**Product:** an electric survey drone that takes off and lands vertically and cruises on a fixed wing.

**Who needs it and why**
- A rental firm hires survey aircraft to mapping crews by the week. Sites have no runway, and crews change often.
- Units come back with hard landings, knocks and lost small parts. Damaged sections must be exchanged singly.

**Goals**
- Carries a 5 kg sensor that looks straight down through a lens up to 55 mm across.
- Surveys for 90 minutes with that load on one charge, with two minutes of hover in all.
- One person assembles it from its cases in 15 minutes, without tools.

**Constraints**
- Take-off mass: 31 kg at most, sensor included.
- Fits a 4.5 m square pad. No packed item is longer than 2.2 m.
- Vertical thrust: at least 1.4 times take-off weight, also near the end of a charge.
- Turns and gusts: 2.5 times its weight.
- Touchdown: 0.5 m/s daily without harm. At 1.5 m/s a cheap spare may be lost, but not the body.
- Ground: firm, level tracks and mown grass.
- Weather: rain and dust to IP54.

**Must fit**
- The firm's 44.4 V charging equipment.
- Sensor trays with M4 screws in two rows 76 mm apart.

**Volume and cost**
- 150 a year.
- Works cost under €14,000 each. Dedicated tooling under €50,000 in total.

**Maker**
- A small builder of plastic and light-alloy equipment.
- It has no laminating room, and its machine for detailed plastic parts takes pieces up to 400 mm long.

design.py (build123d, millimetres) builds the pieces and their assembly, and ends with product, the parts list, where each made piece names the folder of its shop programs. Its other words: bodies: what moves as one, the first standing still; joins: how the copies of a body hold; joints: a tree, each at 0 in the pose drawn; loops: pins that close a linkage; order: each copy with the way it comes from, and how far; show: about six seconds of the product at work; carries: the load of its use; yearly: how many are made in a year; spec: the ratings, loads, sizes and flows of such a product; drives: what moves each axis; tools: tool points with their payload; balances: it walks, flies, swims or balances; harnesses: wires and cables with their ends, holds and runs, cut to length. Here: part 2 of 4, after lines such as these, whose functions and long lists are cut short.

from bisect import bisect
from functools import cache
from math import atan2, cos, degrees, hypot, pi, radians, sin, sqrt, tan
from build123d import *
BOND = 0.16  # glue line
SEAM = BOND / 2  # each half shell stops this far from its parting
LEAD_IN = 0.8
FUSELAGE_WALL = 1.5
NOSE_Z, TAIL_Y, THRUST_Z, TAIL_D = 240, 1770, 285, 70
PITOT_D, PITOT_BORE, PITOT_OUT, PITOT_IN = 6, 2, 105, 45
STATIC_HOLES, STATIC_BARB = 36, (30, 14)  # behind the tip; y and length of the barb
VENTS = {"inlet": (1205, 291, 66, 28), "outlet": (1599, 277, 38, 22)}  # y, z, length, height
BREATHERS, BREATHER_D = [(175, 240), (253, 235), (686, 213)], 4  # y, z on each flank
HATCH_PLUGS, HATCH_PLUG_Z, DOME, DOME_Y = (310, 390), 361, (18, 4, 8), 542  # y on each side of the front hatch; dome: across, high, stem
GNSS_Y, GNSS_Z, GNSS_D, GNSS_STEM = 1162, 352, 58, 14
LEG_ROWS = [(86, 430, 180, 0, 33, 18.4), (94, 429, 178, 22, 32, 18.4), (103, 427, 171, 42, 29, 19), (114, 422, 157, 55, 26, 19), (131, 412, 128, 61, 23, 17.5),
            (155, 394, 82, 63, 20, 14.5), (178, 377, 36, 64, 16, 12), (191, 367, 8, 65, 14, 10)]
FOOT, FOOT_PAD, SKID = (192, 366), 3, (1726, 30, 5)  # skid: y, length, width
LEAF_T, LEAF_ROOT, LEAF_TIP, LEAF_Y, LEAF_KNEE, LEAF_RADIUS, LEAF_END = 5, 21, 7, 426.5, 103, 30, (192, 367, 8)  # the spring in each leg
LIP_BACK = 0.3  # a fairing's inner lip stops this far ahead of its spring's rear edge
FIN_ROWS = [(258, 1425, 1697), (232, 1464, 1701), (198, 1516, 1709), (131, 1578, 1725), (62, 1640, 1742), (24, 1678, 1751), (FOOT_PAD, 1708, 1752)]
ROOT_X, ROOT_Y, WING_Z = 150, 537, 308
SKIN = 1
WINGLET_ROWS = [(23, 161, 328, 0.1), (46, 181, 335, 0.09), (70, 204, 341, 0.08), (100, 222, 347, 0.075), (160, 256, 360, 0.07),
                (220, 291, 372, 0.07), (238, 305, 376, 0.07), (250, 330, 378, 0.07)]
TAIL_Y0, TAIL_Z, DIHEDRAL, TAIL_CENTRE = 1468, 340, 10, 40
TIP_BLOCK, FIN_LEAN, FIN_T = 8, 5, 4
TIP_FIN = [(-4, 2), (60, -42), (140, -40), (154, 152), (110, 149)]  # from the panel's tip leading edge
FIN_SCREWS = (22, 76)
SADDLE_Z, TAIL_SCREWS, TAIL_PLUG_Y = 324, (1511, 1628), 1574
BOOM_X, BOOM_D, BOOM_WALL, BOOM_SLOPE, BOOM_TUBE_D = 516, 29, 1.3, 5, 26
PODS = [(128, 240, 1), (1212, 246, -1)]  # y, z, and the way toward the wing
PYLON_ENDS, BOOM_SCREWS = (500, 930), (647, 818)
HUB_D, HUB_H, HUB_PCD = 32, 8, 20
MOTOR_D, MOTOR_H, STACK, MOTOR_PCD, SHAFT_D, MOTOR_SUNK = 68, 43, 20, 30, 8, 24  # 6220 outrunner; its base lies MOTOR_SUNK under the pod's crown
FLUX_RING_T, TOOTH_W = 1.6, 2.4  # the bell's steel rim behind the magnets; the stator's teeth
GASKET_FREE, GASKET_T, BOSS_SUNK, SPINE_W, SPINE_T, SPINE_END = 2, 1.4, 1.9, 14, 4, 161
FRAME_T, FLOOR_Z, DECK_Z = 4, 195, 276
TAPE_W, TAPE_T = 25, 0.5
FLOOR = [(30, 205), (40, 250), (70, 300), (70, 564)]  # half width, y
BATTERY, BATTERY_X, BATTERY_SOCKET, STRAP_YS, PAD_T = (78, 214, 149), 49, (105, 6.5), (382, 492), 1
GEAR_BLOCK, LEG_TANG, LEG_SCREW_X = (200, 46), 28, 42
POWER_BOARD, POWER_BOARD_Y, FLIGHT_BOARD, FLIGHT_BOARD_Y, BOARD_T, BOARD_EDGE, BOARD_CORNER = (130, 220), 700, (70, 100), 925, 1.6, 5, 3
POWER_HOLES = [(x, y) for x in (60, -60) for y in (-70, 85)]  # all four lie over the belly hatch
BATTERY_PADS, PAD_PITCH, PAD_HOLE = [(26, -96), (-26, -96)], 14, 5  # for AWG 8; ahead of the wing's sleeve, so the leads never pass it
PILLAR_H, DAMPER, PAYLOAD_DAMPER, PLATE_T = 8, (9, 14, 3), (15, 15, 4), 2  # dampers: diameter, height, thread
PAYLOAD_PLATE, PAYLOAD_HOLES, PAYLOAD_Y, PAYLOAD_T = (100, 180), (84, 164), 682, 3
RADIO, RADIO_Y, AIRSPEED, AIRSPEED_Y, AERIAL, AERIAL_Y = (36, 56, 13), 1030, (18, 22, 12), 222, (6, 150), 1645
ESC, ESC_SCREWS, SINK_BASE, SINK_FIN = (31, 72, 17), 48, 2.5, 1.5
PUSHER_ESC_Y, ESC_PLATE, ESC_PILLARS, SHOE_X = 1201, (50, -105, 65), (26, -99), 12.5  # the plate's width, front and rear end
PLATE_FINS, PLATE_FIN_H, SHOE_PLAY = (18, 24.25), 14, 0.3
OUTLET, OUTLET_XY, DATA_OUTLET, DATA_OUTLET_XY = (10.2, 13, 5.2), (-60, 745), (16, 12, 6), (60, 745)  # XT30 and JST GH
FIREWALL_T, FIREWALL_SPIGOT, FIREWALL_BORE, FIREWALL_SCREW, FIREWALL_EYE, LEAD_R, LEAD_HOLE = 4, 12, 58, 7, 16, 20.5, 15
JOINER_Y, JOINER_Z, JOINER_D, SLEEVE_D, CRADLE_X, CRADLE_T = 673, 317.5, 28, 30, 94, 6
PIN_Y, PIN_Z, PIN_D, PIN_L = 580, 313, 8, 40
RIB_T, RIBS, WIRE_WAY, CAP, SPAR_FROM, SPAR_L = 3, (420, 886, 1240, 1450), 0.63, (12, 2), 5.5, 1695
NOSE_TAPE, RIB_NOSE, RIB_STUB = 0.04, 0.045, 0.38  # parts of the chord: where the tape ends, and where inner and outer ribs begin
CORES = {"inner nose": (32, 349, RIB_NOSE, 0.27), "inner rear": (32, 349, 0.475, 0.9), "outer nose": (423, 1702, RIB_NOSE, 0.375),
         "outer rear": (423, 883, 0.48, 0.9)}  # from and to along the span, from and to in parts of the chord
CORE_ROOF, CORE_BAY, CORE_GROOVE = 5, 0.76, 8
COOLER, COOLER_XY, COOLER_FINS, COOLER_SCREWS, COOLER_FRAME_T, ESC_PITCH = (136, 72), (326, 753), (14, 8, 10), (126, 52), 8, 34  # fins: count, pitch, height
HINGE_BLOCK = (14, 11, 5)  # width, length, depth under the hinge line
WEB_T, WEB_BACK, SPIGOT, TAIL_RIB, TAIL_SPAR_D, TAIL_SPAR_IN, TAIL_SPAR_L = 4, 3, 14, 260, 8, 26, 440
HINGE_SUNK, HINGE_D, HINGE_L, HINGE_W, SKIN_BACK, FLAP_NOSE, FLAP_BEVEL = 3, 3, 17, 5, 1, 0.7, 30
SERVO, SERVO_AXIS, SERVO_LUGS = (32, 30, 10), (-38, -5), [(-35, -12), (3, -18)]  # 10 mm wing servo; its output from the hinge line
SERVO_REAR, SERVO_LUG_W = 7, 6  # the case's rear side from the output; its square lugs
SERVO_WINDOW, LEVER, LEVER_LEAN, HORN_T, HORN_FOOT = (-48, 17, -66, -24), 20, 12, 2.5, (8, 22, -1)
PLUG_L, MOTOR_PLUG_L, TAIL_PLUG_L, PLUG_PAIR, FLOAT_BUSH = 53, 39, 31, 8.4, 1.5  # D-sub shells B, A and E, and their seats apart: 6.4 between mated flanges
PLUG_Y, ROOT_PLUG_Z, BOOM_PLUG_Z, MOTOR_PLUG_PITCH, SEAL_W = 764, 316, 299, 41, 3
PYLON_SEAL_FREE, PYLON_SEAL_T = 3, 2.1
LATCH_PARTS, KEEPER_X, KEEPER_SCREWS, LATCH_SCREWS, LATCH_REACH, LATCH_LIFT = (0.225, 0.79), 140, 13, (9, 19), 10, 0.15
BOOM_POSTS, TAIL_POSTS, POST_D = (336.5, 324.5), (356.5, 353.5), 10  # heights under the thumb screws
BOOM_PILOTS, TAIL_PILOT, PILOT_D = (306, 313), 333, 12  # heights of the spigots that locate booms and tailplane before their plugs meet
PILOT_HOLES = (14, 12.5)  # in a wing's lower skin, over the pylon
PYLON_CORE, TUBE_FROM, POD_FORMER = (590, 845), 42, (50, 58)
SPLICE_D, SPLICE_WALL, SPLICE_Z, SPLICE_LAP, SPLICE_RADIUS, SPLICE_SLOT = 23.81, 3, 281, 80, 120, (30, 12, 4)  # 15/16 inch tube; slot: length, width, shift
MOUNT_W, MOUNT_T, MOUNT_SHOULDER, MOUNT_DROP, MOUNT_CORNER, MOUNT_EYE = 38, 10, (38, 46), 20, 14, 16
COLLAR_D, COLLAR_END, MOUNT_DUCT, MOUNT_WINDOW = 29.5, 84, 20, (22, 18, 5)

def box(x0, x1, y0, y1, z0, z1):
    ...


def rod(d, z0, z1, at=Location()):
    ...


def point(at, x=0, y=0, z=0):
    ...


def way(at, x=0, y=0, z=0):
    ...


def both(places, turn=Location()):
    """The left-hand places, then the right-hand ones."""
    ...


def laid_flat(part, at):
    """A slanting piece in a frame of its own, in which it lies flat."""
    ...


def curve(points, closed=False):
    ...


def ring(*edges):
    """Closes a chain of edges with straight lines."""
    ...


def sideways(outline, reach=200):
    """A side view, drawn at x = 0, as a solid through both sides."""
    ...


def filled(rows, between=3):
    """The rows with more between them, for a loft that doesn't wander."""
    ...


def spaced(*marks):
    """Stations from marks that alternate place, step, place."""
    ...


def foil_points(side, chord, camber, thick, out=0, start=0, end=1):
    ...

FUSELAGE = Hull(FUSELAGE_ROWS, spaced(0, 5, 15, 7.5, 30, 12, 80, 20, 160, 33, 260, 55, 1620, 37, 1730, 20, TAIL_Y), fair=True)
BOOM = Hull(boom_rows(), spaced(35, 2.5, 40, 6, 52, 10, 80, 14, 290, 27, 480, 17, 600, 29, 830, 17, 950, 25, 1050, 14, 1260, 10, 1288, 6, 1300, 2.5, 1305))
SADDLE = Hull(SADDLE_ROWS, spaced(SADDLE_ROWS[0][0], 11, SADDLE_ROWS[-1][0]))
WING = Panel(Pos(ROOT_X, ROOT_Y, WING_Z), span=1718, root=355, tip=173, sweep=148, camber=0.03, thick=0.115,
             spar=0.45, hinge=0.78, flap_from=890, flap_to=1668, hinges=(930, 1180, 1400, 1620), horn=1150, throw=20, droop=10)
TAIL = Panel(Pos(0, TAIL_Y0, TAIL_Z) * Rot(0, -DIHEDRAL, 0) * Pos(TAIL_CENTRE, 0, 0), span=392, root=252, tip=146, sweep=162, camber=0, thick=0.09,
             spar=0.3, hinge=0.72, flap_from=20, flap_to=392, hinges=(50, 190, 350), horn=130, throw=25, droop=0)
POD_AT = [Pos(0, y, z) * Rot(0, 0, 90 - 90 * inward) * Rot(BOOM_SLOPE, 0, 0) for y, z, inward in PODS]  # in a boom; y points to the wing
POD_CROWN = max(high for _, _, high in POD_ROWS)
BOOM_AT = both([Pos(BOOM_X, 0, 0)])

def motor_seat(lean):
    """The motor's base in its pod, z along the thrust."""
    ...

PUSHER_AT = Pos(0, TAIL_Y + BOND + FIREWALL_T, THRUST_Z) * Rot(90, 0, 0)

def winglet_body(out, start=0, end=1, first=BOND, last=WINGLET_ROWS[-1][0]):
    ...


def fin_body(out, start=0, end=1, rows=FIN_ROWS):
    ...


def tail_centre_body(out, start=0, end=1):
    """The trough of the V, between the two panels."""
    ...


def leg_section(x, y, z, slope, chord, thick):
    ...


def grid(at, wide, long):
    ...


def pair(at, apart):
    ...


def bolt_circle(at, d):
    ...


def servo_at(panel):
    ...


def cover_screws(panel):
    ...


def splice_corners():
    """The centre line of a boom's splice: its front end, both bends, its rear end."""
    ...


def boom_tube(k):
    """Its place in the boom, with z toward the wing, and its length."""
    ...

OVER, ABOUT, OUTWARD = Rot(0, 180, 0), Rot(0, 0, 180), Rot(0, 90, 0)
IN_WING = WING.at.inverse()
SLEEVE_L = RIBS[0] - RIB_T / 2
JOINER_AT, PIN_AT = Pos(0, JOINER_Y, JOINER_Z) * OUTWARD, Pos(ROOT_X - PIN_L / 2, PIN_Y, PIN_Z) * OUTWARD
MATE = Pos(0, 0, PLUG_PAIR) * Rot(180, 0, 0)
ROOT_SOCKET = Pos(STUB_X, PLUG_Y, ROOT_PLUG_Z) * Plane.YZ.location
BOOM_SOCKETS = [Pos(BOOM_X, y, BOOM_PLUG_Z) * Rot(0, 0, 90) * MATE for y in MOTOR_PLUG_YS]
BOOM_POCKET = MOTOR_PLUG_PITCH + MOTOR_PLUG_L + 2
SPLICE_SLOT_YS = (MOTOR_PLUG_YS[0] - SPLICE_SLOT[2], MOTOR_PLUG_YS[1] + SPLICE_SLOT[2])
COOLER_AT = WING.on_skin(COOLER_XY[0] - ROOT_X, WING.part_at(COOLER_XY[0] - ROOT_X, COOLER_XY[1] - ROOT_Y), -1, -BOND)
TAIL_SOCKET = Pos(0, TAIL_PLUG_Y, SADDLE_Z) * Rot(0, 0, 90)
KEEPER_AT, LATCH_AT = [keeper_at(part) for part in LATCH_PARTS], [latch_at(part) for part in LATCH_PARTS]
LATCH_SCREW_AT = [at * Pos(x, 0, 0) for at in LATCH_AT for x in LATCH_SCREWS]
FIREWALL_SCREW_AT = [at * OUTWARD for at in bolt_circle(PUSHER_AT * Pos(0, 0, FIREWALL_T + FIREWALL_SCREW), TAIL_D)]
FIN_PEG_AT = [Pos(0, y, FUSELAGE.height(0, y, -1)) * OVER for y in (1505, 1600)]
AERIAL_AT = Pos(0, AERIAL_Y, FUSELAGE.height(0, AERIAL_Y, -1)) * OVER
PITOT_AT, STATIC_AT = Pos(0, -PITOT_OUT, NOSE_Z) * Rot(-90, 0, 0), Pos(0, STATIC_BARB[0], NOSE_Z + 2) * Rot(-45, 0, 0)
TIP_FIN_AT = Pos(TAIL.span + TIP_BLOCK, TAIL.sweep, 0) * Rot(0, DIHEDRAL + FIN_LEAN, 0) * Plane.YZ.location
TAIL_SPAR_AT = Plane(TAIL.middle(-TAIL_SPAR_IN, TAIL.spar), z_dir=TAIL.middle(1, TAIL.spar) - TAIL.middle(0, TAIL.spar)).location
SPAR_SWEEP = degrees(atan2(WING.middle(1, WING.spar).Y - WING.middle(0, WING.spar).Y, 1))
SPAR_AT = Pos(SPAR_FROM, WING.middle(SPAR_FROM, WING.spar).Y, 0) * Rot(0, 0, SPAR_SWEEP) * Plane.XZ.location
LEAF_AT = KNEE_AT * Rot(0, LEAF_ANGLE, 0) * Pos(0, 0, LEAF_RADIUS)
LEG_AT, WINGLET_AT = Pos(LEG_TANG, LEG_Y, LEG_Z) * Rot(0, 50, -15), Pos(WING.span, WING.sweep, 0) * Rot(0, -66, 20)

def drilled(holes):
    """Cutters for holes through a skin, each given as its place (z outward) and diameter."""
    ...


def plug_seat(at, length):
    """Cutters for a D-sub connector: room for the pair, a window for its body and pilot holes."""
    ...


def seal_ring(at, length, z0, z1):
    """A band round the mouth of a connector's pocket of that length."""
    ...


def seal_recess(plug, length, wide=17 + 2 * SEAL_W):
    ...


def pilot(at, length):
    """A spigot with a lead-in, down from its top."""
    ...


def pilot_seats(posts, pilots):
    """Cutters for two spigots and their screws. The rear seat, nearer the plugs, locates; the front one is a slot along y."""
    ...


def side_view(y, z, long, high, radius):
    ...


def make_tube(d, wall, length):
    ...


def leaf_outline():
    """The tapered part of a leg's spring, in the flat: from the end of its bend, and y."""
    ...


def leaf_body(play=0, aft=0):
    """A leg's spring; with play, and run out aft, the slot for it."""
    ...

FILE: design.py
@cache
def make_left_leg():
    # A fairing that is pushed onto its spring from the front and bonded
    tip, root = leaf_outline()[2:]
    with BuildPart() as strut:
        add(Solid.make_loft([leg_section(*row) for row in filled(LEG_ROWS)]))
        with BuildSketch(Plane(LEAF_AT * Pos(0, -LIP_BACK, 0))):  # the slot's inner lip ends square
            Polygon(root, tip, *((run, y + LEAF_ROOT) for run, y in (tip, root)), align=None)
        extrude(amount=-2 * LEAF_T, mode=Mode.SUBTRACT)
    with BuildPart() as leg:
        with Locations((*FOOT, FOOT_PAD + 4.5)):
            Box(16, 36, 9)
        fillet(leg.edges().filter_by(Axis.Z), 7)
        fillet(leg.edges().group_by(Axis.Z)[-1], 3)
        add(strut.part)
        add(Solid.extrude(Face(leg_section(*LEG_ROWS[0])), (-25, 0, 0)))
        add(FUSELAGE.solid(-0.3), mode=Mode.SUBTRACT)
        add(leaf_body(BOND, 30), mode=Mode.SUBTRACT)
    return laid_flat(leg.part, LEG_AT)


def make_ventral_fin():
    with BuildPart() as room:
        add(fin_body(-0.9, 0.04, 0.8, FIN_ROWS[:-2]))
        add(FUSELAGE.solid(-2.5, 1400, TAIL_Y), mode=Mode.SUBTRACT)
    with BuildPart() as fin:
        add(fin_body(0.6))
        add(FUSELAGE.solid(-BOND), mode=Mode.SUBTRACT)
        add([rod(8, -6, 1.5, at) for at in FIN_PEG_AT])
        add(room.part, mode=Mode.SUBTRACT)
        add([rod(5, -7, 6, at) for at in FIN_PEG_AT] + [rod(AERIAL[0] + 1, -7, 6, AERIAL_AT)], mode=Mode.SUBTRACT)
    return fin.part


def make_tail_saddle():
    posts, pilots = ([Pos(0, y, z) for y in TAIL_SCREWS] for z in (SADDLE_Z, TAIL_PILOT))
    with BuildPart() as saddle:
        add(SADDLE.solid())
        split(bisect_by=Plane.XY.offset(SADDLE_Z), keep=Keep.BOTTOM)
        add(FUSELAGE.solid(-BOND), mode=Mode.SUBTRACT)
        add([rod(POST_D + 0.5, -14, -1, at) for at in posts] + [pilot(at, TAIL_PILOT - SADDLE_Z + 0.5) for at in pilots])
        add([rod(6, -12, 1, at) for at in pilots] + plug_seat(TAIL_SOCKET, TAIL_PLUG_L)[1:], mode=Mode.SUBTRACT)
    return saddle.part


@cache
def make_left_vent(name):
    y, z, long, high = VENTS[name]
    with BuildPart() as neck:
        add(Solid.extrude(Face(side_view(y, z, long - 7.6, high - 7.6, 4)), (100, 0, 0)))
        add(FUSELAGE.solid(-0.8, y - long, y + long), mode=Mode.INTERSECT)
        add(FUSELAGE.solid(3, y - long, y + long), mode=Mode.SUBTRACT)
    with BuildPart() as vent:
        add(Solid.extrude(Face(side_view(y, z, long, high, 5)), (100, 0, 0)))
        add(FUSELAGE.solid(-1.8, y - long, y + long), mode=Mode.INTERSECT)
        add(FUSELAGE.solid(-BOND), mode=Mode.SUBTRACT)
        add(neck.part)
        with Locations((FUSELAGE.half_width(y, z), y, z)):
            with GridLocations(0, 7, 1, (long - 14) // 7):
                Box(16, 3.5, high - 12, rotation=(0, 0, -25 if name == "inlet" else 25), mode=Mode.SUBTRACT)
    return vent.part


@cache
def make_left_vent_mesh(name):
    y, z, long, high = VENTS[name]
    with BuildPart() as mesh:
        add(Solid.extrude(Face(side_view(y, z, long - 8, high - 8, 4)), (100, 0, 0)))
        add(FUSELAGE.solid(3 + SEAM, y - long, y + long), mode=Mode.INTERSECT)
        add(FUSELAGE.solid(3.6, y - long, y + long), mode=Mode.SUBTRACT)
    return mesh.part


def make_antenna_mount():
    at = Pos(0, GNSS_Y, GNSS_Z)
    with BuildPart() as mount:
        add(rod(30, -15, 0, at))
        add(FUSELAGE.solid(-BOND), mode=Mode.SUBTRACT)
        add(rod(GNSS_STEM, -14, -1, at))
        add(rod(GNSS_STEM - 3, -15, 1, at), mode=Mode.SUBTRACT)
    return mount.part


def make_firewall():
    with BuildPart() as wall:
        with BuildSketch(Plane.XZ):
            spigot, top = TAIL_D / 2 - FUSELAGE_WALL - BOND, FIREWALL_T + FIREWALL_SPIGOT
            Polygon((FIREWALL_EYE / 2, 0), (TAIL_D / 2, 0), (TAIL_D / 2, FIREWALL_T), (spigot, FIREWALL_T), (spigot, top - LEAD_IN), (spigot - LEAD_IN, top),
                    (FIREWALL_BORE / 2, top), (FIREWALL_BORE / 2, FIREWALL_T), (FIREWALL_EYE / 2, FIREWALL_T), align=None)
        revolve(axis=Axis.Z)
        with PolarLocations(MOTOR_PCD / 2, 4, 45):
            Hole(4.5 / 2)
        with Locations((0, -LEAD_R)):
            Hole(LEAD_HOLE / 2)
        add([rod(3, -10, 0, PUSHER_AT.inverse() * at) for at in FIREWALL_SCREW_AT], mode=Mode.SUBTRACT)
    return wall.part


def make_board(size, holes):
    with BuildPart() as board:
        with BuildSketch():
            RectangleRounded(*size, BOARD_CORNER)
            with Locations(*holes):
                Circle(3.2 / 2, mode=Mode.SUBTRACT)
        extrude(amount=BOARD_T)
    return board.part


def make_power_board():
    with BuildPart() as board:
        add(make_board(POWER_BOARD, POWER_HOLES))
        with Locations(*BATTERY_PADS), GridLocations(PAD_PITCH, 0, 2, 1):
            Hole(PAD_HOLE / 2)
    return board.part


def make_payload_plate():
    with BuildPart() as plate:
        with BuildSketch():
            RectangleRounded(*PAYLOAD_PLATE, 5)
            with GridLocations(*PAYLOAD_HOLES, 2, 2):
                Circle(4.5 / 2, mode=Mode.SUBTRACT)
            with GridLocations(0, 54, 1, 3):
                RectangleRounded(54, 42, 8, mode=Mode.SUBTRACT)
            with GridLocations(76, 40, 2, 4):
                SlotOverall(20, 4.5, rotation=90, mode=Mode.SUBTRACT)
        extrude(amount=PAYLOAD_T)
    return plate.part


def comb(wide, fins, high):
    """The section of a finned extrusion: a base on z = 0, and fins at these x."""
    corners = [(x + side * SINK_FIN / 2, SINK_BASE + z) for x in sorted(fins, reverse=True) for side, z in ((1, 0), (1, high), (-1, high), (-1, 0))]
    if max(fins) + SINK_FIN / 2 < wide / 2:
        return [(-wide / 2, 0), (wide / 2, 0), (wide / 2, SINK_BASE), *corners, (-wide / 2, SINK_BASE)]
    return [(-wide / 2, 0), (wide / 2, 0), *corners[1:-1]]


PLATE_SECTION = comb(ESC_PLATE[0], [side * x for x in PLATE_FINS for side in (1, -1)], PLATE_FIN_H)
PLATE_HOLES = pair(Pos(0, ESC_PILLARS[1]), ESC_PILLARS[0]) + pair(Rot(0, 0, 90), ESC_SCREWS)
COOLER_SECTION = comb(COOLER[0], [(k - (COOLER_FINS[0] - 1) / 2) * COOLER_FINS[1] for k in range(COOLER_FINS[0])], COOLER_FINS[2])
COOLER_HOLES = grid(Pos(), *COOLER_SCREWS) + grid(Pos(), ESC_SCREWS, ESC_PITCH)


def heat_sink(section, y0, y1, holes):
    with BuildPart() as sink:
        with BuildSketch(Plane.XZ.offset(-y1)):
            Polygon(*section, align=None)
        extrude(amount=y1 - y0)
        with Locations(*holes):
            Hole(3.4 / 2)
    return sink.part


def make_controller_plate():
    # Holds the pusher's controller between the inlet vents, which blow on its fins
    return heat_sink(PLATE_SECTION, *ESC_PLATE[1:], PLATE_HOLES)


def make_plate_shoe():
    # The far end of the controller plate slides into two of these
    top = SINK_BASE + SHOE_PLAY
    with BuildPart() as shoe:
        with BuildSketch(Plane.YZ):
            Polygon((-12, -PILLAR_H), (8, -PILLAR_H), (4, top + 2.5), (-5, top + 2.5), (-5, top + LEAD_IN), (-3, top), (0.5, top), (0.5, 0), (-9, 0), (-12, -2), align=None)
        extrude(amount=4, both=True)
    return shoe.part


# ---------------------------------------------------------------- wing and tail

def flap_gap(panel):
    """A swept hinge line needs more room at the ends."""
    return 1.5 + 6 * way(panel.hinge_at(0), x=1).Y


def skin_windows(panel, side):
    """Plan views of what is routed out of a skin."""
    start = panel.flap_from - flap_gap(panel)
    a, b = (point(panel.level_at(x), y=-SKIN_BACK) for x in (start, panel.flap_to if panel is WING else panel.span + 15))
    windows = {"control surface": Wire.make_polygon([(a.X, a.Y), (b.X, b.Y), (b.X, b.Y + 90), (a.X, a.Y + 90)])}
    if side < 0:
        x0, x1, y0, y1 = SERVO_WINDOW
        level = panel.level_at(panel.horn)
        middle, along = point(level, (x0 + x1) / 2, (y0 + y1) / 2, -13), way(level, x=1)
        windows["servo"] = plan_view(middle.X, middle.Y, x1 - x0 + 0.8, y1 - y0 + 0.8, 3, degrees(atan2(along.Y, along.X)))
        if panel is WING:
            windows["boom connector"] = plan_view(BOOM_X - ROOT_X, PLUG_Y - ROOT_Y, 15, BOOM_POCKET + 1, 2)
            along = way(COOLER_AT, x=1)
            windows["cooler"] = plan_view(*tuple(COOLER_AT.position)[:2], *(v + 1.6 for v in COOLER), 2, degrees(atan2(along.Y, along.X)))
    return windows


def plan_view(x, y, wide, long, radius, turn=0):
    with BuildSketch() as outline:
        with Locations((x, y)):
            RectangleRounded(wide, long, radius, rotation=turn)
    return outline.sketch.face().outer_wire()


def skin_holes(panel, side):
    if panel is TAIL:
        return []
    x = BOOM_X - ROOT_X
    posts = [(Pos(x, y - ROOT_Y, WING.spot(x, WING.part_at(x, y - ROOT_Y), side, SKIN).Z) * Rot(0, 90 - 90 * side, 0), POST_D + 0.5 if side > 0 else d)
             for y, d in zip(BOOM_SCREWS, PILOT_HOLES)]
    return posts + [(at, 3.4) for at in LATCH_SCREW_AT if side > 0]


def skin_line(panel, x, side, out):
    """A skin's face in section, from the parting at the leading edge to the trailing edge."""
    points = [(0, y, z) for y, z in foil_points(side, panel.chord(x), panel.camber, panel.thick, out)]
    return panel.nose(x) * curve([(0, -out, side * SEAM), *points[1:-1], (0, panel.chord(x), points[-1][2])])


@cache
def make_left_skin(panel, side):
    sections = [ring(skin_line(panel, x, side, SKIN), skin_line(panel, x, side, 0).reversed()) for x in spaced(0, 200, panel.span)]
    with BuildPart() as skin:
        add(Solid.make_loft(sections))
        extrude([Face(outline) for outline in skin_windows(panel, side).values()], amount=40, both=True, mode=Mode.SUBTRACT)
        if panel is WING:
            add(drilled(skin_holes(panel, side)), mode=Mode.SUBTRACT)
    return skin.part


@cache
def make_left_nose_tape():
    # Both skins lap on it, and it closes the torsion box
    def line(x, out):
        upper, lower = (foil_points(side, WING.chord(x), WING.camber, WING.thick, out, 0, NOSE_TAPE) for side in (1, -1))
        return WING.nose(x) * curve([(0, y, z) for y, z in upper[::-2] + lower[2::2]])
    with BuildPart() as tape:
        add(Solid.make_loft([ring(line(x, -BOND), line(x, -BOND - TAPE_T).reversed()) for x in (SPAR_FROM, WING.span - SPIGOT - 1)], ruled=True))
    return tape.part


def core_faces(name):
    """Top and underside of a foam core: for each strip its side, its depth under the skin, and its parts of the chord."""
    start, end = CORES[name][2:]
    under = [(1, CORE_ROOF, start, CORE_BAY), (-1, BOND, CORE_BAY, end)] if name == "inner rear" else [(-1, BOND, start, end)]
    return [(1, BOND, start, end)], under


def core_spot(x, part, side, depth):
    """Straight under or over the skin, so that a core's edges are upright."""
    skin, inner = WING.spot(x, part, side), WING.spot(x, part, side, -depth)
    return skin + Vector(0, 0, depth ** 2 / (inner - skin).Z)


def core_groove():
    """The ends of the roof of the groove for the aileron's lead."""
    return [WING.middle(x, WIRE_WAY) + Vector(0, 0, 2) for x in (CORES["outer rear"][0] - 5, CORES["outer rear"][1] + 5)]


@cache
def make_left_core(name):
    def section(x):
        top, *under = (curve([core_spot(x, (sqrt(a) + (sqrt(b) - sqrt(a)) * k / 8) ** 2, side, depth) for k in range(9)])
                       for strips in core_faces(name) for side, depth, a, b in strips)
        return ring(top.reversed(), *under)
    with BuildPart() as core:
        add(Solid.make_loft([section(x) for x in CORES[name][:2]], ruled=True))
        if name == "outer rear":
            a, b = core_groove()
            with BuildSketch(Plane.YZ.offset(a.X)), Locations((a.Y, a.Z)):
                Rectangle(CORE_GROOVE, 30, align=(Align.CENTER, Align.MAX))
            extrude(amount=(b - a).length, dir=b - a, mode=Mode.SUBTRACT)
    return core.part


def make_cooler():
    # Carries a wing's two lift controllers, with its fins in the open air under the wing: 0.03 m2 for 50 W
    return heat_sink(COOLER_SECTION, -COOLER[1] / 2, COOLER[1] / 2, COOLER_HOLES)


def make_cooler_frame():
    with BuildPart() as frame:
        with BuildSketch():
            RectangleRounded(COOLER[0] + 14, COOLER[1] + 9, 4)
        extrude(amount=-3.5)
        with GridLocations(*COOLER_SCREWS, 2, 2):
            Cylinder(4, COOLER_FRAME_T, align=(Align.CENTER, Align.CENTER, Align.MAX))
            Hole(2.3 / 2)
        with BuildSketch():
            RectangleRounded(COOLER_SCREWS[0] - 9, COOLER[1] - 4, 2)
        extrude(amount=-COOLER_FRAME_T, mode=Mode.SUBTRACT)
    return frame.part


def rib_outline(panel, x, thick, end):
    """A rib seen from the tip, with its notches and holes."""
    start, holes = (0, [0.5]) if panel is TAIL else (RIB_NOSE, [0.14, WIRE_WAY]) if x <= RIBS[0] else (RIB_STUB, [WIRE_WAY])
    with BuildSketch() as outline:
        add(Face(Plane.YZ.offset(x + thick / 2).to_local_coords(panel.section(x + thick / 2, -BOND, start, end))))
        spar = panel.middle(x, panel.spar)
        with Locations((spar.Y, spar.Z)):
            if panel is WING:
                Rectangle(WEB_T + 0.3 + thick * tan(radians(SPAR_SWEEP)), 40, align=(Align.CENTER, Align.MAX), mode=Mode.SUBTRACT)
                with GridLocations(0, panel.depth(x, panel.spar), 1, 2):
                    Rectangle(CAP[0] + 1, 2 * CAP[1] + 1.8, mode=Mode.SUBTRACT)
            else:
                SlotOverall(TAIL_SPAR_D + 1.8, TAIL_SPAR_D + BOND, mode=Mode.SUBTRACT)
        for part in holes:
            with Locations((panel.middle(x, part).Y, panel.middle(x, part).Z)):
                SlotOverall(round(0.11 * panel.chord(x)), round(0.58 * panel.depth(x, part)), mode=Mode.SUBTRACT)
        if panel is WING and x < SLEEVE_L:
            with Locations((JOINER_Y - ROOT_Y, JOINER_Z - WING_Z)):
                Circle((SLEEVE_D + BOND) / 2, mode=Mode.SUBTRACT)
    return outline.sketch


def make_rib(panel, x):
    end = panel.hinge - (WEB_BACK + WEB_T + 1.5) / panel.chord(x) if x > panel.flap_from else 0.92
    with BuildPart() as rib:
        extrude(rib_outline(panel, x, RIB_T, end), amount=RIB_T / 2, both=True)
    return rib.part


def spar_saddle(x0, x1):
    """A block round the joiner's sleeve, bonded to the spar's web and caps: it hands the wing's bending to the joiner."""
    with BuildPart() as saddle:
        add(box(x0, x1, JOINER_Y - ROOT_Y - SLEEVE_D / 2 - 3, WING.root, -30, 40))
        split(bisect_by=Plane(SPAR_AT).offset(WEB_T / 2 + BOND))
        add([WING.on_skin(x0, WING.spar, side, -2 * BOND - CAP[1]) * box(-5, x1 - x0 + 5, -CAP[0] / 2 - 1, CAP[0], 0, 30) for side in (1, -1)], mode=Mode.SUBTRACT)
    return saddle.part


@cache
def make_left_root_rib():
    plug = IN_WING * ROOT_SOCKET * MATE
    with BuildPart() as rib:
        add(box(0, 5, -5, WING.root, -30, 40))
        add([at * box(2, LATCH_SCREWS[1] + 6, -6, 6, -12, 0) for at in LATCH_AT])
        add([spar_saddle(1, 45), rod(PIN_D + 7, PIN_L / 2 + 1, PIN_L + 2, IN_WING * PIN_AT)])
        add(plug * box(-PLUG_L / 2 - 3, PLUG_L / 2 + 3, -9, 9, -7, 5))
        add(WING.solid(-1, 50, -BOND, 0, 0.92), mode=Mode.INTERSECT)
        add([rod(SLEEVE_D + BOND, 0, ROOT_X + 60, IN_WING * JOINER_AT), rod(PIN_D + 0.1, 0, PIN_L, IN_WING * PIN_AT)], mode=Mode.SUBTRACT)
        add(plug_seat(plug, PLUG_L) + [rod(2.3, -10.5, 0, at) for at in LATCH_SCREW_AT], mode=Mode.SUBTRACT)
        add(seal_recess(plug, PLUG_L, WING.thick * WING.root), mode=Mode.SUBTRACT)  # it runs from skin to skin
    return rib.part


@cache
def make_left_boom_rib():
    x, plugs = BOOM_X - ROOT_X, IN_WING * Pos(BOOM_X, PLUG_Y, BOOM_PLUG_Z + PLUG_PAIR)
    posts, pilots = ([IN_WING * Pos(BOOM_X, y, z) for y, z in zip(BOOM_SCREWS, heights)] for heights in (BOOM_POSTS, BOOM_PILOTS))
    with BuildPart() as pads:
        add([rod(PILOT_D + 7, -50, 0, at) for at in posts] + [spar_saddle(x - 15, SLEEVE_L - 2)])
        add([plugs * box(side, 13, -BOOM_POCKET / 2 - 3, BOOM_POCKET / 2 + 8, -15, top) for side, top in ((-12, 6), (2, 40))])  # the outboard wall carries the rib past the sockets
        add(WING.solid(x - 20, SLEEVE_L, -BOND - 0.1, 0, 0.92), mode=Mode.INTERSECT)
    with BuildPart() as rib:
        extrude(Plane.YZ.offset(x) * rib_outline(WING, x, 2 * RIB_T, 0.92), amount=RIB_T, both=True)
        add(pads.part)
        add([rod(POST_D, -8, 0, at) for at in posts])
        add(rod(SLEEVE_D + 0.2, ROOT_X, ROOT_X + SLEEVE_L, IN_WING * JOINER_AT), mode=Mode.SUBTRACT)
        add(pilot_seats(posts, pilots), mode=Mode.SUBTRACT)
        add([cutter for socket in BOOM_SOCKETS for cutter in plug_seat(IN_WING * socket, MOTOR_PLUG_L)] + [plugs * box(-5, 15, -6, 6, 9, 16)], mode=Mode.SUBTRACT)
    return rib.part


def make_spar_web():
    scale_x = cos(radians(SPAR_SWEEP))

    def edge(along, side):
        return along, WING.spot(SPAR_FROM + along * scale_x, WING.spar, side).Z - side * (CAP[1] + 2 * BOND)

    def middle(x):
        return (x - SPAR_FROM) / scale_x, WING.middle(x, WING.spar).Z
    with BuildPart() as web:
        with BuildSketch():
            Polygon(edge(0, -1), edge(SPAR_L, -1), edge(SPAR_L, 1), edge(0, 1), align=None)
            for x, thick in [*((x, RIB_T) for x in RIBS), (BOOM_X - ROOT_X, 2 * RIB_T)]:
                with Locations(Vector(middle(x)) - (0, 0.1)):
                    Rectangle(thick + 0.4, 40, align=(Align.CENTER, Align.MIN), mode=Mode.SUBTRACT)
        extrude(amount=WEB_T / 2, both=True)
    return web.part


def make_spar_cap():
    with BuildPart() as cap:
        Box(SPAR_L, *CAP, align=(Align.MIN, Align.CENTER, Align.MAX))
    return cap.part


def hinge_web_at(panel):
    return panel.level_at(panel.flap_from) * Pos(0, -WEB_BACK - WEB_T / 2, 0) * Plane.XZ.location


def make_hinge_web(panel):
    into = hinge_web_at(panel).inverse()

    def edge(x, side):
        p = point(panel.level_at(x), y=-WEB_BACK)
        return tuple(point(into, *panel.spot(p.X, panel.part_at(p.X, p.Y), side, -BOND)))[:2]
    with BuildPart() as web:
        with BuildSketch():
            first, last = panel.flap_from - 2.3, panel.flap_to - 2
            Polygon(edge(first, -1), edge(last, -1), edge(last, 1), edge(first, 1), align=None)
            with Locations(*((point(into * panel.hinge_at(x)).X, 5) for x in panel.hinges)):
                SlotCenterToCenter(10, HINGE_D + BOND, rotation=90, mode=Mode.SUBTRACT)
        extrude(amount=WEB_T / 2, both=True)
    return web.part


def make_hinge_block(panel):
    # Bonded to the front of the rear spar and to the upper skin; a hinge's shank is potted in it
    (wide, long, deep), back = HINGE_BLOCK, -WEB_BACK - WEB_T - SEAM

    def under_skin(y):
        spots = [(panel.level_at(x), point(panel.level_at(x), side * wide / 2, y)) for x in panel.hinges for side in (1, -1)]
        return y, min(point(at.inverse(), *panel.spot(p.X, panel.part_at(p.X, p.Y), 1, -SEAM)).Z for at, p in spots)
    with BuildPart() as block:
        with BuildSketch(Plane.YZ):
            Polygon((back - long, -deep), (back, -deep), under_skin(back), under_skin(back - long), align=None)
        extrude(amount=wide / 2, both=True)
        add(rod(HINGE_D + 0.1, 0, 2 * HINGE_L, Rot(90, 0, 0)), mode=Mode.SUBTRACT)
    return block.part


def flap_lines(panel):
    """In the control surface's own frame: its plan, three points of its underside, and where its hinges and horn stand."""
    into = panel.hinge_at(panel.flap_from).inverse()
    ends = (panel.flap_from, panel.flap_to - flap_gap(panel))
    (a, b), (c, d) = ([point(into, *panel.spot(x, part, 1, SKIN)) for x in ends] for part in (panel.hinge, 1))
    plan = [(a.X, FLAP_NOSE), (b.X, FLAP_NOSE), (d.X, d.Y), (c.X, c.Y)]
    under = [point(into, *panel.spot(x, part, -1, SKIN)) for x, part in ((ends[0], panel.hinge), (ends[1], panel.hinge), (ends[0], 1))]
    return plan, under, [point(into * panel.hinge_at(x)).X for x in panel.hinges], point(into * panel.hinge_at(panel.horn)).X


def knuckle_notch(x):
    return plan_view(x, -2, HINGE_W + 4, 9, 2)


@cache
def make_left_flap(panel):
    plan, (a, b, c), hinges, horn = flap_lines(panel)
    with BuildPart() as flap:
        with BuildSketch(Plane.XY.offset(HINGE_SUNK)):
            Polygon(*plan, align=None)
        extrude(amount=-25)
        split(bisect_by=Plane(a, z_dir=(b - a).cross(c - a)))
        split(bisect_by=Plane((0, FLAP_NOSE, 0), z_dir=(0, cos(radians(FLAP_BEVEL)), sin(radians(FLAP_BEVEL)))))
        extrude([Face(knuckle_notch(x)) for x in hinges], amount=25, both=True, mode=Mode.SUBTRACT)
        add([rod(HINGE_D + 0.1, 0, HINGE_L + 1, Pos(x, 0, 0) * Rot(-90, 0, 0)) for x in hinges], mode=Mode.SUBTRACT)
        with BuildSketch(Plane.XY.offset(HORN_FOOT[2])):
            with Locations((horn, (HORN_FOOT[0] + HORN_FOOT[1]) / 2)):
                SlotCenterToCenter(HORN_FOOT[1] - HORN_FOOT[0], HORN_T + BOND, rotation=90)
        extrude(amount=-25, mode=Mode.SUBTRACT)
    return flap.part


def horn_blank():
    y0, y1, top = HORN_FOOT
    with BuildPart() as horn:
        with BuildSketch() as outline:
            y, z = HORN_EYE
            Polygon((y0, top), (y0, -12), (y - 4, z + 3), (y - 4, z - 3.5), (y + 4, z - 3.5), (y1, -11), (y1, top), align=None)
            fillet(outline.vertices().sort_by(Axis.Y)[:3], 3)
        extrude(amount=HORN_T / 2, both=True)
    return horn.part


HORN_EYE = (LEVER * sin(radians(LEVER_LEAN)), -LEVER * cos(radians(LEVER_LEAN)))


def make_horn():
    with BuildPart() as horn:
        add(horn_blank())
        with Locations(HORN_EYE):
            Hole(2 / 2)
    return horn.part


def servo_plan(panel, more, radius):
    x0, x1, y0, y1 = SERVO_WINDOW
    outline = plan_view((x0 + x1) / 2, (y0 + y1) / 2, x1 - x0 + 2 * more[0], y1 - y0 + 2 * more[1], radius)
    return panel.level_at(panel.horn) * Pos(0, 0, -6.5) * Solid.extrude(Face(outline), (0, 0, -20))


@cache
def make_left_servo_frame(panel):
    with BuildPart() as frame:
        add(servo_plan(panel, (5, 3.5), 4))
        add(servo_plan(panel, (-7, -3), 2), mode=Mode.SUBTRACT)
        add(panel.solid(panel.horn - 90, panel.horn + 90, -BOND, 0, 0.9), mode=Mode.INTERSECT)
        add([rod(1.8, -12, 0, at) for at in cover_screws(panel)], mode=Mode.SUBTRACT)
    return frame.part


@cache
def make_left_servo_cover(panel):
    reach, lugs = (panel.horn - 90, panel.horn + 90), [servo_at(panel) * Pos(x, y, -0.75) for x, y in SERVO_LUGS]
    long, wide, thick = SERVO
    # The servo's case is screwed down on a solid bed, which takes its torque and carries both posts
    bed = servo_at(panel) * box(-long - SERVO_LUG_W, SERVO_LUG_W, SERVO_REAR - wide, SERVO_REAR, -20, -thick / 2)
    with BuildPart() as room:
        add(panel.solid(*reach, -BOND, 0, 0.9))
        add([bed, *(rod(5, -20, 0, at) for at in lugs)], mode=Mode.SUBTRACT)
    with BuildPart() as cover:
        add(Pos(0, 0, 3) * servo_plan(panel, (0, 0), 3))
        add(panel.solid(*reach, SKIN), mode=Mode.INTERSECT)
        add(room.part, mode=Mode.SUBTRACT)
        add(panel.level_at(panel.horn) * box(-HORN_T, HORN_T, SERVO_AXIS[0] - 7, SERVO_AXIS[0] + 11, -25, 0), mode=Mode.SUBTRACT)
        add(drilled((at, 2.4) for at in cover_screws(panel)) + [rod(1.8, -5.8, 1, at) for at in lugs], mode=Mode.SUBTRACT)
    return cover.part


@cache
def make_left_winglet():
    with BuildPart() as winglet:
        add(winglet_body(SKIN))
        add(winglet_body(-0.2, 0.02, 0.9, 2, WINGLET_ROWS[-1][0] - 20), mode=Mode.SUBTRACT)
        add(WING.solid(WING.span - SPIGOT, WING.span + 1, -BOND, 0.03, 0.72))
        add(WING.solid(WING.span - SPIGOT - 1, WING.span + 4, -2, 0.08, 0.69), mode=Mode.SUBTRACT)
    return laid_flat(winglet.part, WINGLET_AT)

def make_tail_centre():
    posts, plug = [Pos(0, y, z) for y, z in zip(TAIL_SCREWS, TAIL_POSTS)], TAIL_SOCKET * MATE
    spars = both([TAIL.at * TAIL_SPAR_AT])
    spigot, duct = TAIL.at * TAIL.solid(-3, SPIGOT, -BOND, 0.03, 0.66), TAIL.at * TAIL.solid(-8, SPIGOT + 1, -2, 0.08, 0.64)
    with BuildPart() as room:
        add([tail_centre_body(-0.6, 0.05, 0.85), SADDLE.solid(1.8)])
        add(box(5 - TAIL_CENTRE, TAIL_CENTRE - 5, 1400, 1800, SADDLE_Z + 2, 400), mode=Mode.INTERSECT)
        add([duct, duct.mirror(Plane.YZ)])
        add([rod(PILOT_D + 5, -40, 5, at) for at in posts] + [box(-70, 70, TAIL_Y0 + 58, TAIL_Y0 + 87, 300, 400)], mode=Mode.SUBTRACT)
        add([plug * box(-TAIL_PLUG_L / 2 - 5, TAIL_PLUG_L / 2 + 3, -9, 9, -7, PLUG_PAIR),
             plug * box(-TAIL_PLUG_L / 2 - 7, TAIL_PLUG_L / 2 + 7, -13, 13, PLUG_PAIR - 3.5, PLUG_PAIR)], mode=Mode.SUBTRACT)
    with BuildPart() as centre:
        add(SADDLE.solid())
        split(bisect_by=Plane.XY.offset(SADDLE_Z))
        add(tail_centre_body(SKIN))
        add([spigot, spigot.mirror(Plane.YZ), *(rod(POST_D, -8, 0, at) for at in posts)])
        add(room.part, mode=Mode.SUBTRACT)
        add([rod(TAIL_SPAR_D + BOND, 0, 60, at) for at in spars] + plug_seat(plug, TAIL_PLUG_L), mode=Mode.SUBTRACT)
        add(pilot_seats(posts, [Pos(0, y, TAIL_PILOT) for y in TAIL_SCREWS]) + [seal_recess(plug, TAIL_PLUG_L)], mode=Mode.SUBTRACT)
    return centre.part


@cache
def make_left_tail_tip():
    with BuildPart() as tip:
        add(TAIL.solid(TAIL.span + BOND, TAIL.span + 2 * TIP_BLOCK, SKIN))
        split(bisect_by=Plane(TIP_FIN_AT), keep=Keep.BOTTOM)
        add(TAIL.solid(TAIL.span - SPIGOT, TAIL.span + 1, -BOND, 0.03, 0.64))
        add([rod(TAIL_SPAR_D + BOND, 0, TAIL_SPAR_L + 0.5, TAIL_SPAR_AT), *(rod(4, -7, 1, TIP_FIN_AT * Pos(y, 0, 0)) for y in FIN_SCREWS)], mode=Mode.SUBTRACT)
    return tip.part


def make_tip_fin():
    with BuildPart() as fin:
        with BuildSketch() as outline:
            Polygon(*TIP_FIN, align=None)
            fillet(outline.vertices(), 6)
            with Locations(*((y, 0) for y in FIN_SCREWS)):
                Circle(3.4 / 2, mode=Mode.SUBTRACT)
        extrude(amount=FIN_T / 2, both=True)
    return fin.part


# ---------------------------------------------------------------- booms

def under_wing(x, out):
    """Side view of all that lies above the wing's underside."""
    under = curve([(0, *tuple(point(WING.at, *WING.spot(x - ROOT_X, (k / 14) ** 2, -1, out)))[1:]) for k in range(15)])
    return ring(under, Edge.make_line(under @ 1 + Vector(0, 0, 40), under @ 0 + Vector(0, 0, 40)))


def boom_windows():
    """Side views of what is routed off each boom half."""
    windows = {"wing seat": under_wing(BOOM_X - 17, SKIN + 0.5)}
    for name, (y, z, inward) in zip(("front motor", "rear motor"), PODS):
        reach, y = MOTOR_D / 2 + 4, y + 2 * inward
        a, b, c = (Vector(0, y + along, BOOM.height(x, y + along, -1, BOOM_WALL) + lift) for along, x, lift in ((-reach, 0, 1), (0, reach + 2.5, 0), (reach, 0, 1)))
        arch = Edge.make_three_point_arc(a + (0, -8, -7), b, c + (0, 8, -7))
        windows[name] = ring(arch, Edge.make_line(arch @ 1 - Vector(0, 0, 20), arch @ 0 - Vector(0, 0, 20)))
    return windows


def boom_holes():
    return [(at, 8) for pod in POD_AT for at in bolt_circle(pod * Pos(0, 0, POD_CROWN - 1), MOTOR_PCD) if at.position.X > 0]


@cache
def make_left_boom_shell():
    with BuildPart() as shell:
        add(BOOM.half_shell(BOOM_WALL))  # its open tips drain the pods
        add([sideways(outline) for outline in boom_windows().values()] + drilled(boom_holes()), mode=Mode.SUBTRACT)
    return shell.part


def collar_at(lean):
    """The boom tube's axis as seen from the motor's base, z toward the wing."""
    return Pos(motor_seat(lean).inverse().position) * Rot(-90, 0, 0)


def make_motor_mount(lean):
    # The boom's carbon tube is bonded into the collar, and the motor is screwed to the plate, metal on metal
    (near, far), (wide, long, radius) = MOUNT_SHOULDER, MOUNT_WINDOW
    with BuildPart() as mount:
        add(box(-MOUNT_W / 2, MOUNT_W / 2, near, far, -MOUNT_DROP, MOUNT_T))
        fillet(mount.edges().filter_by(Axis.Y).group_by(Axis.Z)[0], MOUNT_CORNER)
        add([box(-MOUNT_W / 2, MOUNT_W / 2, -MOUNT_W / 2, near, 0, MOUNT_T), rod(COLLAR_D, far, COLLAR_END, collar_at(lean))])
        add([rod(BOOM_TUBE_D + BOND, TUBE_FROM, COLLAR_END, collar_at(lean)), rod(MOUNT_DUCT, near - 1, TUBE_FROM, collar_at(lean))], mode=Mode.SUBTRACT)
        chamfer(mount.edges().filter_by(GeomType.CIRCLE).group_by(Axis.Y)[-1].sort_by(SortBy.RADIUS)[0], LEAD_IN)
        with BuildSketch(), Locations((0, near - long / 2)):
            RectangleRounded(wide, long, radius)
        extrude(amount=MOUNT_T, mode=Mode.SUBTRACT)
        Hole(MOUNT_EYE / 2)
        with PolarLocations(MOTOR_PCD / 2, 4, 45):
            Hole(4.5 / 2)
    return mount.part


def make_pod_former():
    # Steadies a pod's fairing on the motor mount's collar
    with BuildPart() as former:
        add(box(-60, 60, *POD_FORMER, -40, 40))
        add(POD_AT[0].inverse() * BOOM.solid(BOOM_WALL + BOND), mode=Mode.INTERSECT)
        add(rod(COLLAR_D + BOND, 0, COLLAR_END, Rot(-90, 0, 0)), mode=Mode.SUBTRACT)
    return former.part


def pylon_band(gap):
    """The band round a pylon's plugs, from that far under the wing upward."""
    return seal_ring(Pos(0, PLUG_Y, BOOM_PLUG_Z) * Rot(0, 0, 90), BOOM_POCKET, -10, 20) & sideways(under_wing(BOOM_X, SKIN + gap))


def make_pylon_core():
    # A saddle, bonded over the splice, that beds on the wing
    pilots, radius = [Pos(0, y, z) for y, z in zip(BOOM_SCREWS, BOOM_PILOTS)], (SPLICE_D + BOND) / 2
    with BuildPart() as core:
        add(sideways(Wire.make_polygon([*(p + (0, 0, 1) for p in splice_corners()), *((0, y, 330) for y in PYLON_ENDS[::-1])]), 20))
        add(box(-30, 30, *PYLON_CORE, 250, 340), mode=Mode.INTERSECT)
        add(BOOM.solid(BOOM_WALL + BOND), mode=Mode.INTERSECT)
        add(sideways(under_wing(BOOM_X - 15, SKIN + 0.1)), mode=Mode.SUBTRACT)
        add([pilot(at, 12) for at in pilots])
        add([splice_rod(radius), pylon_band(PYLON_SEAL_T)], mode=Mode.SUBTRACT)
        add([rod(6, -11, 1, at) for at in pilots], mode=Mode.SUBTRACT)
        add([cutter for socket in BOOM_SOCKETS for cutter in plug_seat(BOOM_AT[0].inverse() * socket * MATE, MOTOR_PLUG_L)], mode=Mode.SUBTRACT)
    return core.part


def make_pylon_seal():
    with BuildPart() as seal:
        add(pylon_band(PYLON_SEAL_T))
        add(sideways(under_wing(BOOM_X, SKIN + PYLON_SEAL_T - PYLON_SEAL_FREE)), mode=Mode.SUBTRACT)
    return seal.part


def splice_rod(radius):
    with BuildPart() as bar:
        with BuildLine() as path:
            FilletPolyline(*splice_corners(), radius=SPLICE_RADIUS)
        with BuildSketch(Plane(splice_corners()[0], (1, 0, 0), way(boom_tube(0)[0], z=1))):
            Circle(radius)
        sweep(path=path.wire())
    return bar.part


def make_boom_splice():
    with BuildPart() as splice:
        add(splice_rod(SPLICE_D / 2))
        add(splice_rod(SPLICE_D / 2 - SPLICE_WALL), mode=Mode.SUBTRACT)
        chamfer([face.outer_wire().edge() for face in splice.faces().filter_by(GeomType.PLANE)], LEAD_IN)
        with BuildSketch(Plane.XY.offset(SPLICE_Z)), Locations(*((0, y) for y in SPLICE_SLOT_YS)):
            SlotOverall(*SPLICE_SLOT[:2], rotation=90)  # for the motor leads, on the side that thrust compresses
        extrude(amount=SPLICE_D, mode=Mode.SUBTRACT)
    return splice.part


def make_propeller_clamp():
    with BuildPart() as clamp:
        with BuildSketch():
            Circle(HUB_D / 2 - 1)
            Circle(SHAFT_D / 2 + 0.2, mode=Mode.SUBTRACT)
            with PolarLocations(HUB_PCD / 2, 4, 45):
                Circle(3.4 / 2, mode=Mode.SUBTRACT)
        extrude(amount=PLATE_T)
    return clamp.part


# ---------------------------------------------------------------- bought parts

def turned(*profile):
    with BuildPart() as part:
        with BuildSketch(Plane.XZ):
            Polygon(*profile, align=None)
        revolve(axis=Axis.Z)
    return part.part


def make_motor_base():
    with BuildPart() as base:
        add(turned((9.5, 0), (27, 0), (30, -3), (30, -7), (11.5, -7), (11.5, 7 - MOTOR_H), (9.5, 7 - MOTOR_H), (9.5, 13 - MOTOR_H), (8, 13 - MOTOR_H),
                   (8, -9), (9.5, -9)))
        with PolarLocations(MOTOR_PCD / 2, 4, 45):
            Hole(4 / 2, 7)
        with PolarLocations(LEAD_R, 3, 180, 270):
            Hole(6, 7)
    return base.part


def make_motor_stator():
    with BuildPart() as stator:
        with BuildSketch(Plane.XY.offset(-12 - STACK)):
            Circle(19)
            with PolarLocations(24, 24):
                Rectangle(12, TOOTH_W)
            with PolarLocations(30.1, 24):
                Rectangle(1.2, 6)
            Circle(11.5, mode=Mode.SUBTRACT)
        extrude(amount=STACK)
    return stator.part


def make_motor_winding():
    with BuildPart() as winding:
        with Locations((0, 0, -12 - STACK / 2)), PolarLocations(24.5, 24):
            Box(9, 4.8, STACK + 5)
            Box(9, TOOTH_W, STACK, mode=Mode.SUBTRACT)
        add(turned((21, -8.5), (23, -8.5), (23, -10), (21, -10)))
    return winding.part


def make_motor_bell():
    # An aluminium cap with a steel shaft, and as its rim a steel ring that closes the magnets' flux
    with BuildPart() as bell:
        r, bore, shaft, face = MOTOR_D / 2, MOTOR_D / 2 - FLUX_RING_T, SHAFT_D / 2, -MOTOR_H
        add(turned((0, -1), (5.5, -1), (5.5, -2.95), (shaft - 0.02, -2.95), (shaft - 0.02, face + 6.95), (5.5, face + 6.95), (5.5, face + 6), (14, face + 6),
                   (16, face + 3.5), (bore, face + 7), (bore, -11), (r, -11), (r, face + 5), (HUB_D / 2, face + 1), (HUB_D / 2, face), (shaft, face),
                   (shaft, face - 12), (shaft - 1, face - 13), (0, face - 13)))
        with Locations((0, 0, -MOTOR_H)):
            with PolarLocations(24, 6):
                Hole(6.5, 8)
            with PolarLocations(HUB_PCD / 2, 4, 45):
                Hole(3 / 2, 6.5)
    return bell.part


def make_motor_magnets():
    with BuildPart() as magnets:
        with BuildSketch(Plane.XY.offset(-12.5 - STACK)):
            Circle(MOTOR_D / 2 - FLUX_RING_T)
            Circle(31.2, mode=Mode.SUBTRACT)
            with PolarLocations(31.1, 28):
                Rectangle(2, 1.2, mode=Mode.SUBTRACT)
        extrude(amount=STACK + 1)
    return magnets.part


def make_speed_controller():
    with BuildPart() as case:
        Box(*ESC, align=(Align.CENTER, Align.CENTER, Align.MAX))
        fillet(case.edges().filter_by(Axis.Y), 2)
        with GridLocations(0, ESC_SCREWS, 1, 2):
            Hole(3 / 2, 5)
    return case.part


def make_servo():
    long, wide, thick = SERVO
    with BuildPart() as case:
        add(box(-long, 0, SERVO_REAR - wide, SERVO_REAR, -thick / 2, thick / 2))
        with Locations(*SERVO_LUGS):
            Box(SERVO_LUG_W, SERVO_LUG_W, 1.5)
            Hole(2.4 / 2)
        add(rod(5.1, -5, 0, OUTWARD), mode=Mode.SUBTRACT)
    return case.part


def make_servo_arm():
    with BuildPart() as arm:
        with BuildSketch(Plane.YZ):
            Circle(4)
            with Locations((0, -LEVER / 2)):
                SlotCenterToCenter(LEVER, 5, rotation=90)
            with Locations((0, -LEVER)):
                Circle(2 / 2, mode=Mode.SUBTRACT)
        extrude(amount=HORN_T / 2, both=True)
        add(rod(5, -7.1, 0, OUTWARD))
    return arm.part


def make_pushrod():
    length = hypot(*SERVO_AXIS)
    with BuildPart() as link:
        add([rod(6, 0.1, 3.1, Pos(0, y, 0) * OUTWARD) for y in (0, -length)])
        add([rod(d, a, b, Pos(1.6, 0, 0) * Rot(90, 0, 0)) for d, a, b in ((2.8, 2, 11), (2, 11, length - 11), (2.8, length - 11, length - 2))])
        add([rod(3.1, 0, 4, Pos(0, y, 0) * OUTWARD) for y in (0, -length)], mode=Mode.SUBTRACT)
    return link.part


def make_link_screw():
    return turned((0, -3), (1, -3), (1, 0), (1.5, 0), (1.5, 3.2), (2.5, 3.2), (2.5, 5), (0, 5))


def make_hinge_half(fork):
    with BuildPart() as half:
        add(rod(4, -HINGE_W / 2, HINGE_W / 2, OUTWARD))
        add(rod(HINGE_D, 0, HINGE_L, Rot(90 if fork else -90, 0, 0)))
        if fork:
            add(rod(4.2, -0.85, 0.85, OUTWARD), mode=Mode.SUBTRACT)
            add(rod(1.2, -1, 1, OUTWARD))
        else:
            add([rod(4.2, 0.8, 3, OUTWARD), rod(4.2, -3, -0.8, OUTWARD), rod(1.3, -1, 1, OUTWARD)], mode=Mode.SUBTRACT)
    return half.part


def make_connector(length, male):
    with BuildPart() as connector:
        with BuildSketch():
            RectangleRounded(length, 12.5, 1)
        extrude(amount=1)
        with GridLocations(length - 6, 0, 2, 1):  # the screws clamp these bushes, on which the flange floats 0.4 each way
            Cylinder(2.5, FLOAT_BUSH, align=(Align.CENTER, Align.CENTER, Align.MIN))
            Hole(2.4 / 2)
        with BuildSketch():
            RectangleRounded(length - 14, 10.4, 2)
        extrude(amount=-5)
        with BuildSketch(Plane.XY.offset(1)):
            if male:
                RectangleRounded(length - 13.4, 9.4, 2.5)
                RectangleRounded(length - 14.4, 8.4, 2, mode=Mode.SUBTRACT)
            else:
                RectangleRounded(length - 14.6, 8.2, 2)
        extrude(amount=5.9)
    return connector.part


def make_plug_seal(length):
    with BuildPart() as seal:
        add(seal_ring(Pos(), length + 2, PLUG_PAIR - GASKET_T, PLUG_PAIR - GASKET_T + GASKET_FREE))
    return seal.part


def make_pitot_tube():
    """Ram pressure runs down the middle; static pressure enters by four side holes, and leaves the jacket by the slanting barb."""
    r, bore, length, barb = PITOT_D / 2, PITOT_BORE / 2, PITOT_OUT + PITOT_IN, PITOT_AT.inverse() * STATIC_AT
    with BuildPart() as probe:
        add(turned((bore, 0), (r - 1.2, 0), (r, 3), (r, length - 8), (1.5, length - 8), (1.5, length), (bore, length)))
        add(rod(3, 0.5, STATIC_BARB[1], barb))
        add(Pos(0, 0, STATIC_HOLES - 2) * make_tube(PITOT_D - 1, 1.1, length - STATIC_HOLES - 9), mode=Mode.SUBTRACT)
        add([rod(PITOT_BORE, 0.4, STATIC_BARB[1], barb), *(rod(1, 2, 4, at * OUTWARD) for at in bolt_circle(Pos(0, 0, STATIC_HOLES), 0))], mode=Mode.SUBTRACT)
    return probe.part


def make_aerial():
    r, length = AERIAL[0] / 2, AERIAL[1]
    return turned((0, -8), (r + 1, -8), (r + 1, -2.8), (r, -2.8), (r, length - 2), (r - 1.5, length), (0, length))


def make_skid():
    with BuildPart() as skid:
        with BuildSketch():
            SlotOverall(*SKID[1:], rotation=90)
        extrude(amount=FOOT_PAD)
    return skid.part


def make_data_outlet():
    with BuildPart() as socket:
        Box(*DATA_OUTLET, align=(Align.CENTER, Align.MAX, Align.MIN))
        add(box(-5.5, 5.5, -DATA_OUTLET[1], 4 - DATA_OUTLET[1], 1.5, 5), mode=Mode.SUBTRACT)
    return socket.part


def make_keeper():
    with BuildPart() as keeper:
        with BuildSketch():
            RectangleRounded(10, 20, 2)
            with GridLocations(0, KEEPER_SCREWS, 1, 2):
                Circle(3.1 / 2, mode=Mode.SUBTRACT)
        extrude(amount=1)
        with BuildSketch(Plane.XZ):
            Polygon((1, 1), (2.5, 1), (2.5, 7), (1, 8.5), (-1.5, 8.5), (-1.5, 7.2), (1, 6.8), align=None)
        extrude(amount=3, both=True)
    return keeper.part


def make_latch_base():
    with BuildPart() as base:
        add(box(3, 34, -7.5, 7.5, 0, 7))
        add(box(3, 34, -6.5, 6.5, 1, 7), mode=Mode.SUBTRACT)
        with Locations(*((x, 0) for x in LATCH_SCREWS)):
            Hole(3.1 / 2)
    return base.part


def make_latch_lever():
    """The lever, shut past centre, with its wire loop."""
    with BuildPart() as lever:
        with BuildSketch(Plane.XZ):
            Polygon((3, 2), (40, 2), (56, 5), (56, 7), (38, 9), (3, 9), align=None)
        extrude(amount=8.5, both=True)
        with BuildSketch(Plane.XY.offset(5.2)):
            with Locations((9.5, 0)):
                RectangleRounded(2 * (9.5 + LATCH_REACH + 1), 22, 3)
                RectangleRounded(2 * (9.5 + LATCH_REACH - 0.85), 18, 1, mode=Mode.SUBTRACT)
        extrude(amount=2)
        add(box(3, 38, -7.5, 7.5, 0, 8), mode=Mode.SUBTRACT)
        with Locations(*((x, 0) for x in LATCH_SCREWS)):
            Hole(3.2)
    return lever.part


def make_battery():
    wide, long, high = BATTERY
    with BuildPart() as pack:
        Box(wide, long, high, align=(Align.CENTER, Align.MIN, Align.MIN))
        fillet(pack.edges(), 3)
        add(box(-12, 12, BATTERY_SOCKET[0] - 24, BATTERY_SOCKET[0], high, high + 2 * BATTERY_SOCKET[1]))
        add(box(-28, 28, -12, 0, high - 30, high - 10))  # a webbing loop to lift it by
        add(box(-26.5, 26.5, -10.5, 0, high - 30, high - 10), mode=Mode.SUBTRACT)
    return pack.part


def make_battery_strap():
    side, top, under = BATTERY_X + BATTERY[0] / 2, BATTERY[2] + PAD_T, FLOOR[-1][0]
    half = [(under, -FRAME_T), (side, 0), (side, top)]
    with BuildPart() as strap:
        with BuildSketch(Plane.XZ):
            load = Polygon(*half, *((-x, z) for x, z in half[::-1]), align=None)
            offset(amount=1.2)
            add(load, mode=Mode.SUBTRACT)
        extrude(amount=12.5, both=True)
    return strap.part


def make_module(size):
    """A cased radio or sensor with two ears."""
    with BuildPart() as module:
        Box(*size, align=(Align.CENTER, Align.CENTER, Align.MIN))
        fillet(module.edges().filter_by(Axis.Z), 2)
        with BuildSketch():
            SlotCenterToCenter(size[0] + 8, 8)
            with GridLocations(size[0] + 8, 0, 2, 1):
                Circle(3.2 / 2, mode=Mode.SUBTRACT)
        extrude(amount=PLATE_T)
    return module.part


def make_antenna():
    with BuildPart() as puck:
        add(turned((0, 0), (GNSS_D / 2 - 7, 0), (GNSS_D / 2, 6), (GNSS_D / 2, 14), (0, 17)))
        fillet(puck.edges().filter_by(GeomType.CIRCLE).sort_by(Axis.Z)[-1], 6)
    return puck.part


def make_stud(head, high, d, length):
    return turned((0, -length), (d / 2, -length), (d / 2, 0), (head / 2, 0), (head / 2, high / 2), (head / 2 - high / 2, high), (0, high))


def make_breather():
    r, under = BREATHER_D / 2, -FUSELAGE_WALL - 0.1
    return turned((0, -4), (r - 0.5, -4), (r + 0.5, under), (r, under), (r, 0), (4, 0), (4, 0.8), (3.2, 1.6), (0, 1.6))


def make_dome():
    wide, high, stem = DOME
    with BuildPart() as dome:
        Cylinder(wide / 2, high, align=(Align.CENTER, Align.CENTER, Align.MIN))
        fillet(dome.edges().sort_by(Axis.Z)[-1], high - 0.5)
        add(rod(stem, -4, 0))
    return dome.part


def make_outlet():
    with BuildPart() as socket:
        Box(*OUTLET, align=(Align.CENTER, Align.MAX, Align.MIN))
        with Locations(Plane.XZ.offset(OUTLET[1])), Locations((0, OUTLET[2] / 2)), GridLocations(5, 0, 2, 1):
            Hole(1, 7)
    return socket.part


def make_grommet():
    r = LEAD_HOLE / 2
    return turned((r - 1.5, -FIREWALL_T), (r, -FIREWALL_T), (r, 0), (r + 0.8, 0), (r + 0.8, 1), (r - 1.5, 1))


def make_battery_pad():
    with BuildPart() as pad:
        Box(2 * (FLOOR[-1][0] - LEG_SCREW_X), BATTERY[1], PAD_T, align=(Align.CENTER, Align.MIN, Align.MIN))
    return pad.part


def make_pillar():
    with BuildPart() as pillar:
        with BuildSketch():
            RegularPolygon(5.5 / 2, 6, major_radius=False)
            Circle(3 / 2, mode=Mode.SUBTRACT)
        extrude(amount=-PILLAR_H)
    return pillar.part


def make_damper(d, h, thread):
    r, deep = thread / 2, 1.5 * thread
    return turned((0, -deep), (r, -deep), (r, 0), (d / 2, 0), (d / 2, -h), (r, -h), (r, deep - h), (0, deep - h))


def make_insert(d, length):
    return turned((d / 2, 0), (d / 2 + 0.5, 0), (d / 2 + 0.5, -length), (d / 2, -length))


def make_screw(kind, d, length):
    r, tip = d / 2, 0.12 * d
    shank = [(0, -length), (r - tip, -length), (r, tip - length)] if kind != "TAPPING" else [(0, -length), (0.1 * d, -length), (r, 0.8 * d - length)]
    head = {"ISO4762": [(r, 0), (0.75 * d + 0.5, 0), (0.75 * d + 0.5, 0.9 * d), (0.65 * d + 0.5, d), (0, d)],
            "ISO7380": [(r, 0), (0.95 * d, 0), (0.95 * d, 0.08 * d), (0.8 * d, 0.3 * d), (0.42 * d, 0.55 * d), (0, 0.55 * d)],
            "ISO10642": [(r, -0.62 * d), (1.12 * d, 0), (0, 0)],
            "TAPPING": [(r, 0), (0.95 * d, 0), (0.95 * d, 0.48 * d), (0.62 * d, 0.83 * d), (0, 0.83 * d)]}[kind]
    with BuildPart() as screw:
        add(turned(*shank, *head))
        with BuildSketch(Plane.XY.offset(head[-1][1])):
            RegularPolygon(0.32 * d, 6, major_radius=False)
        extrude(amount=-0.35 * d, mode=Mode.SUBTRACT)
    return screw.part
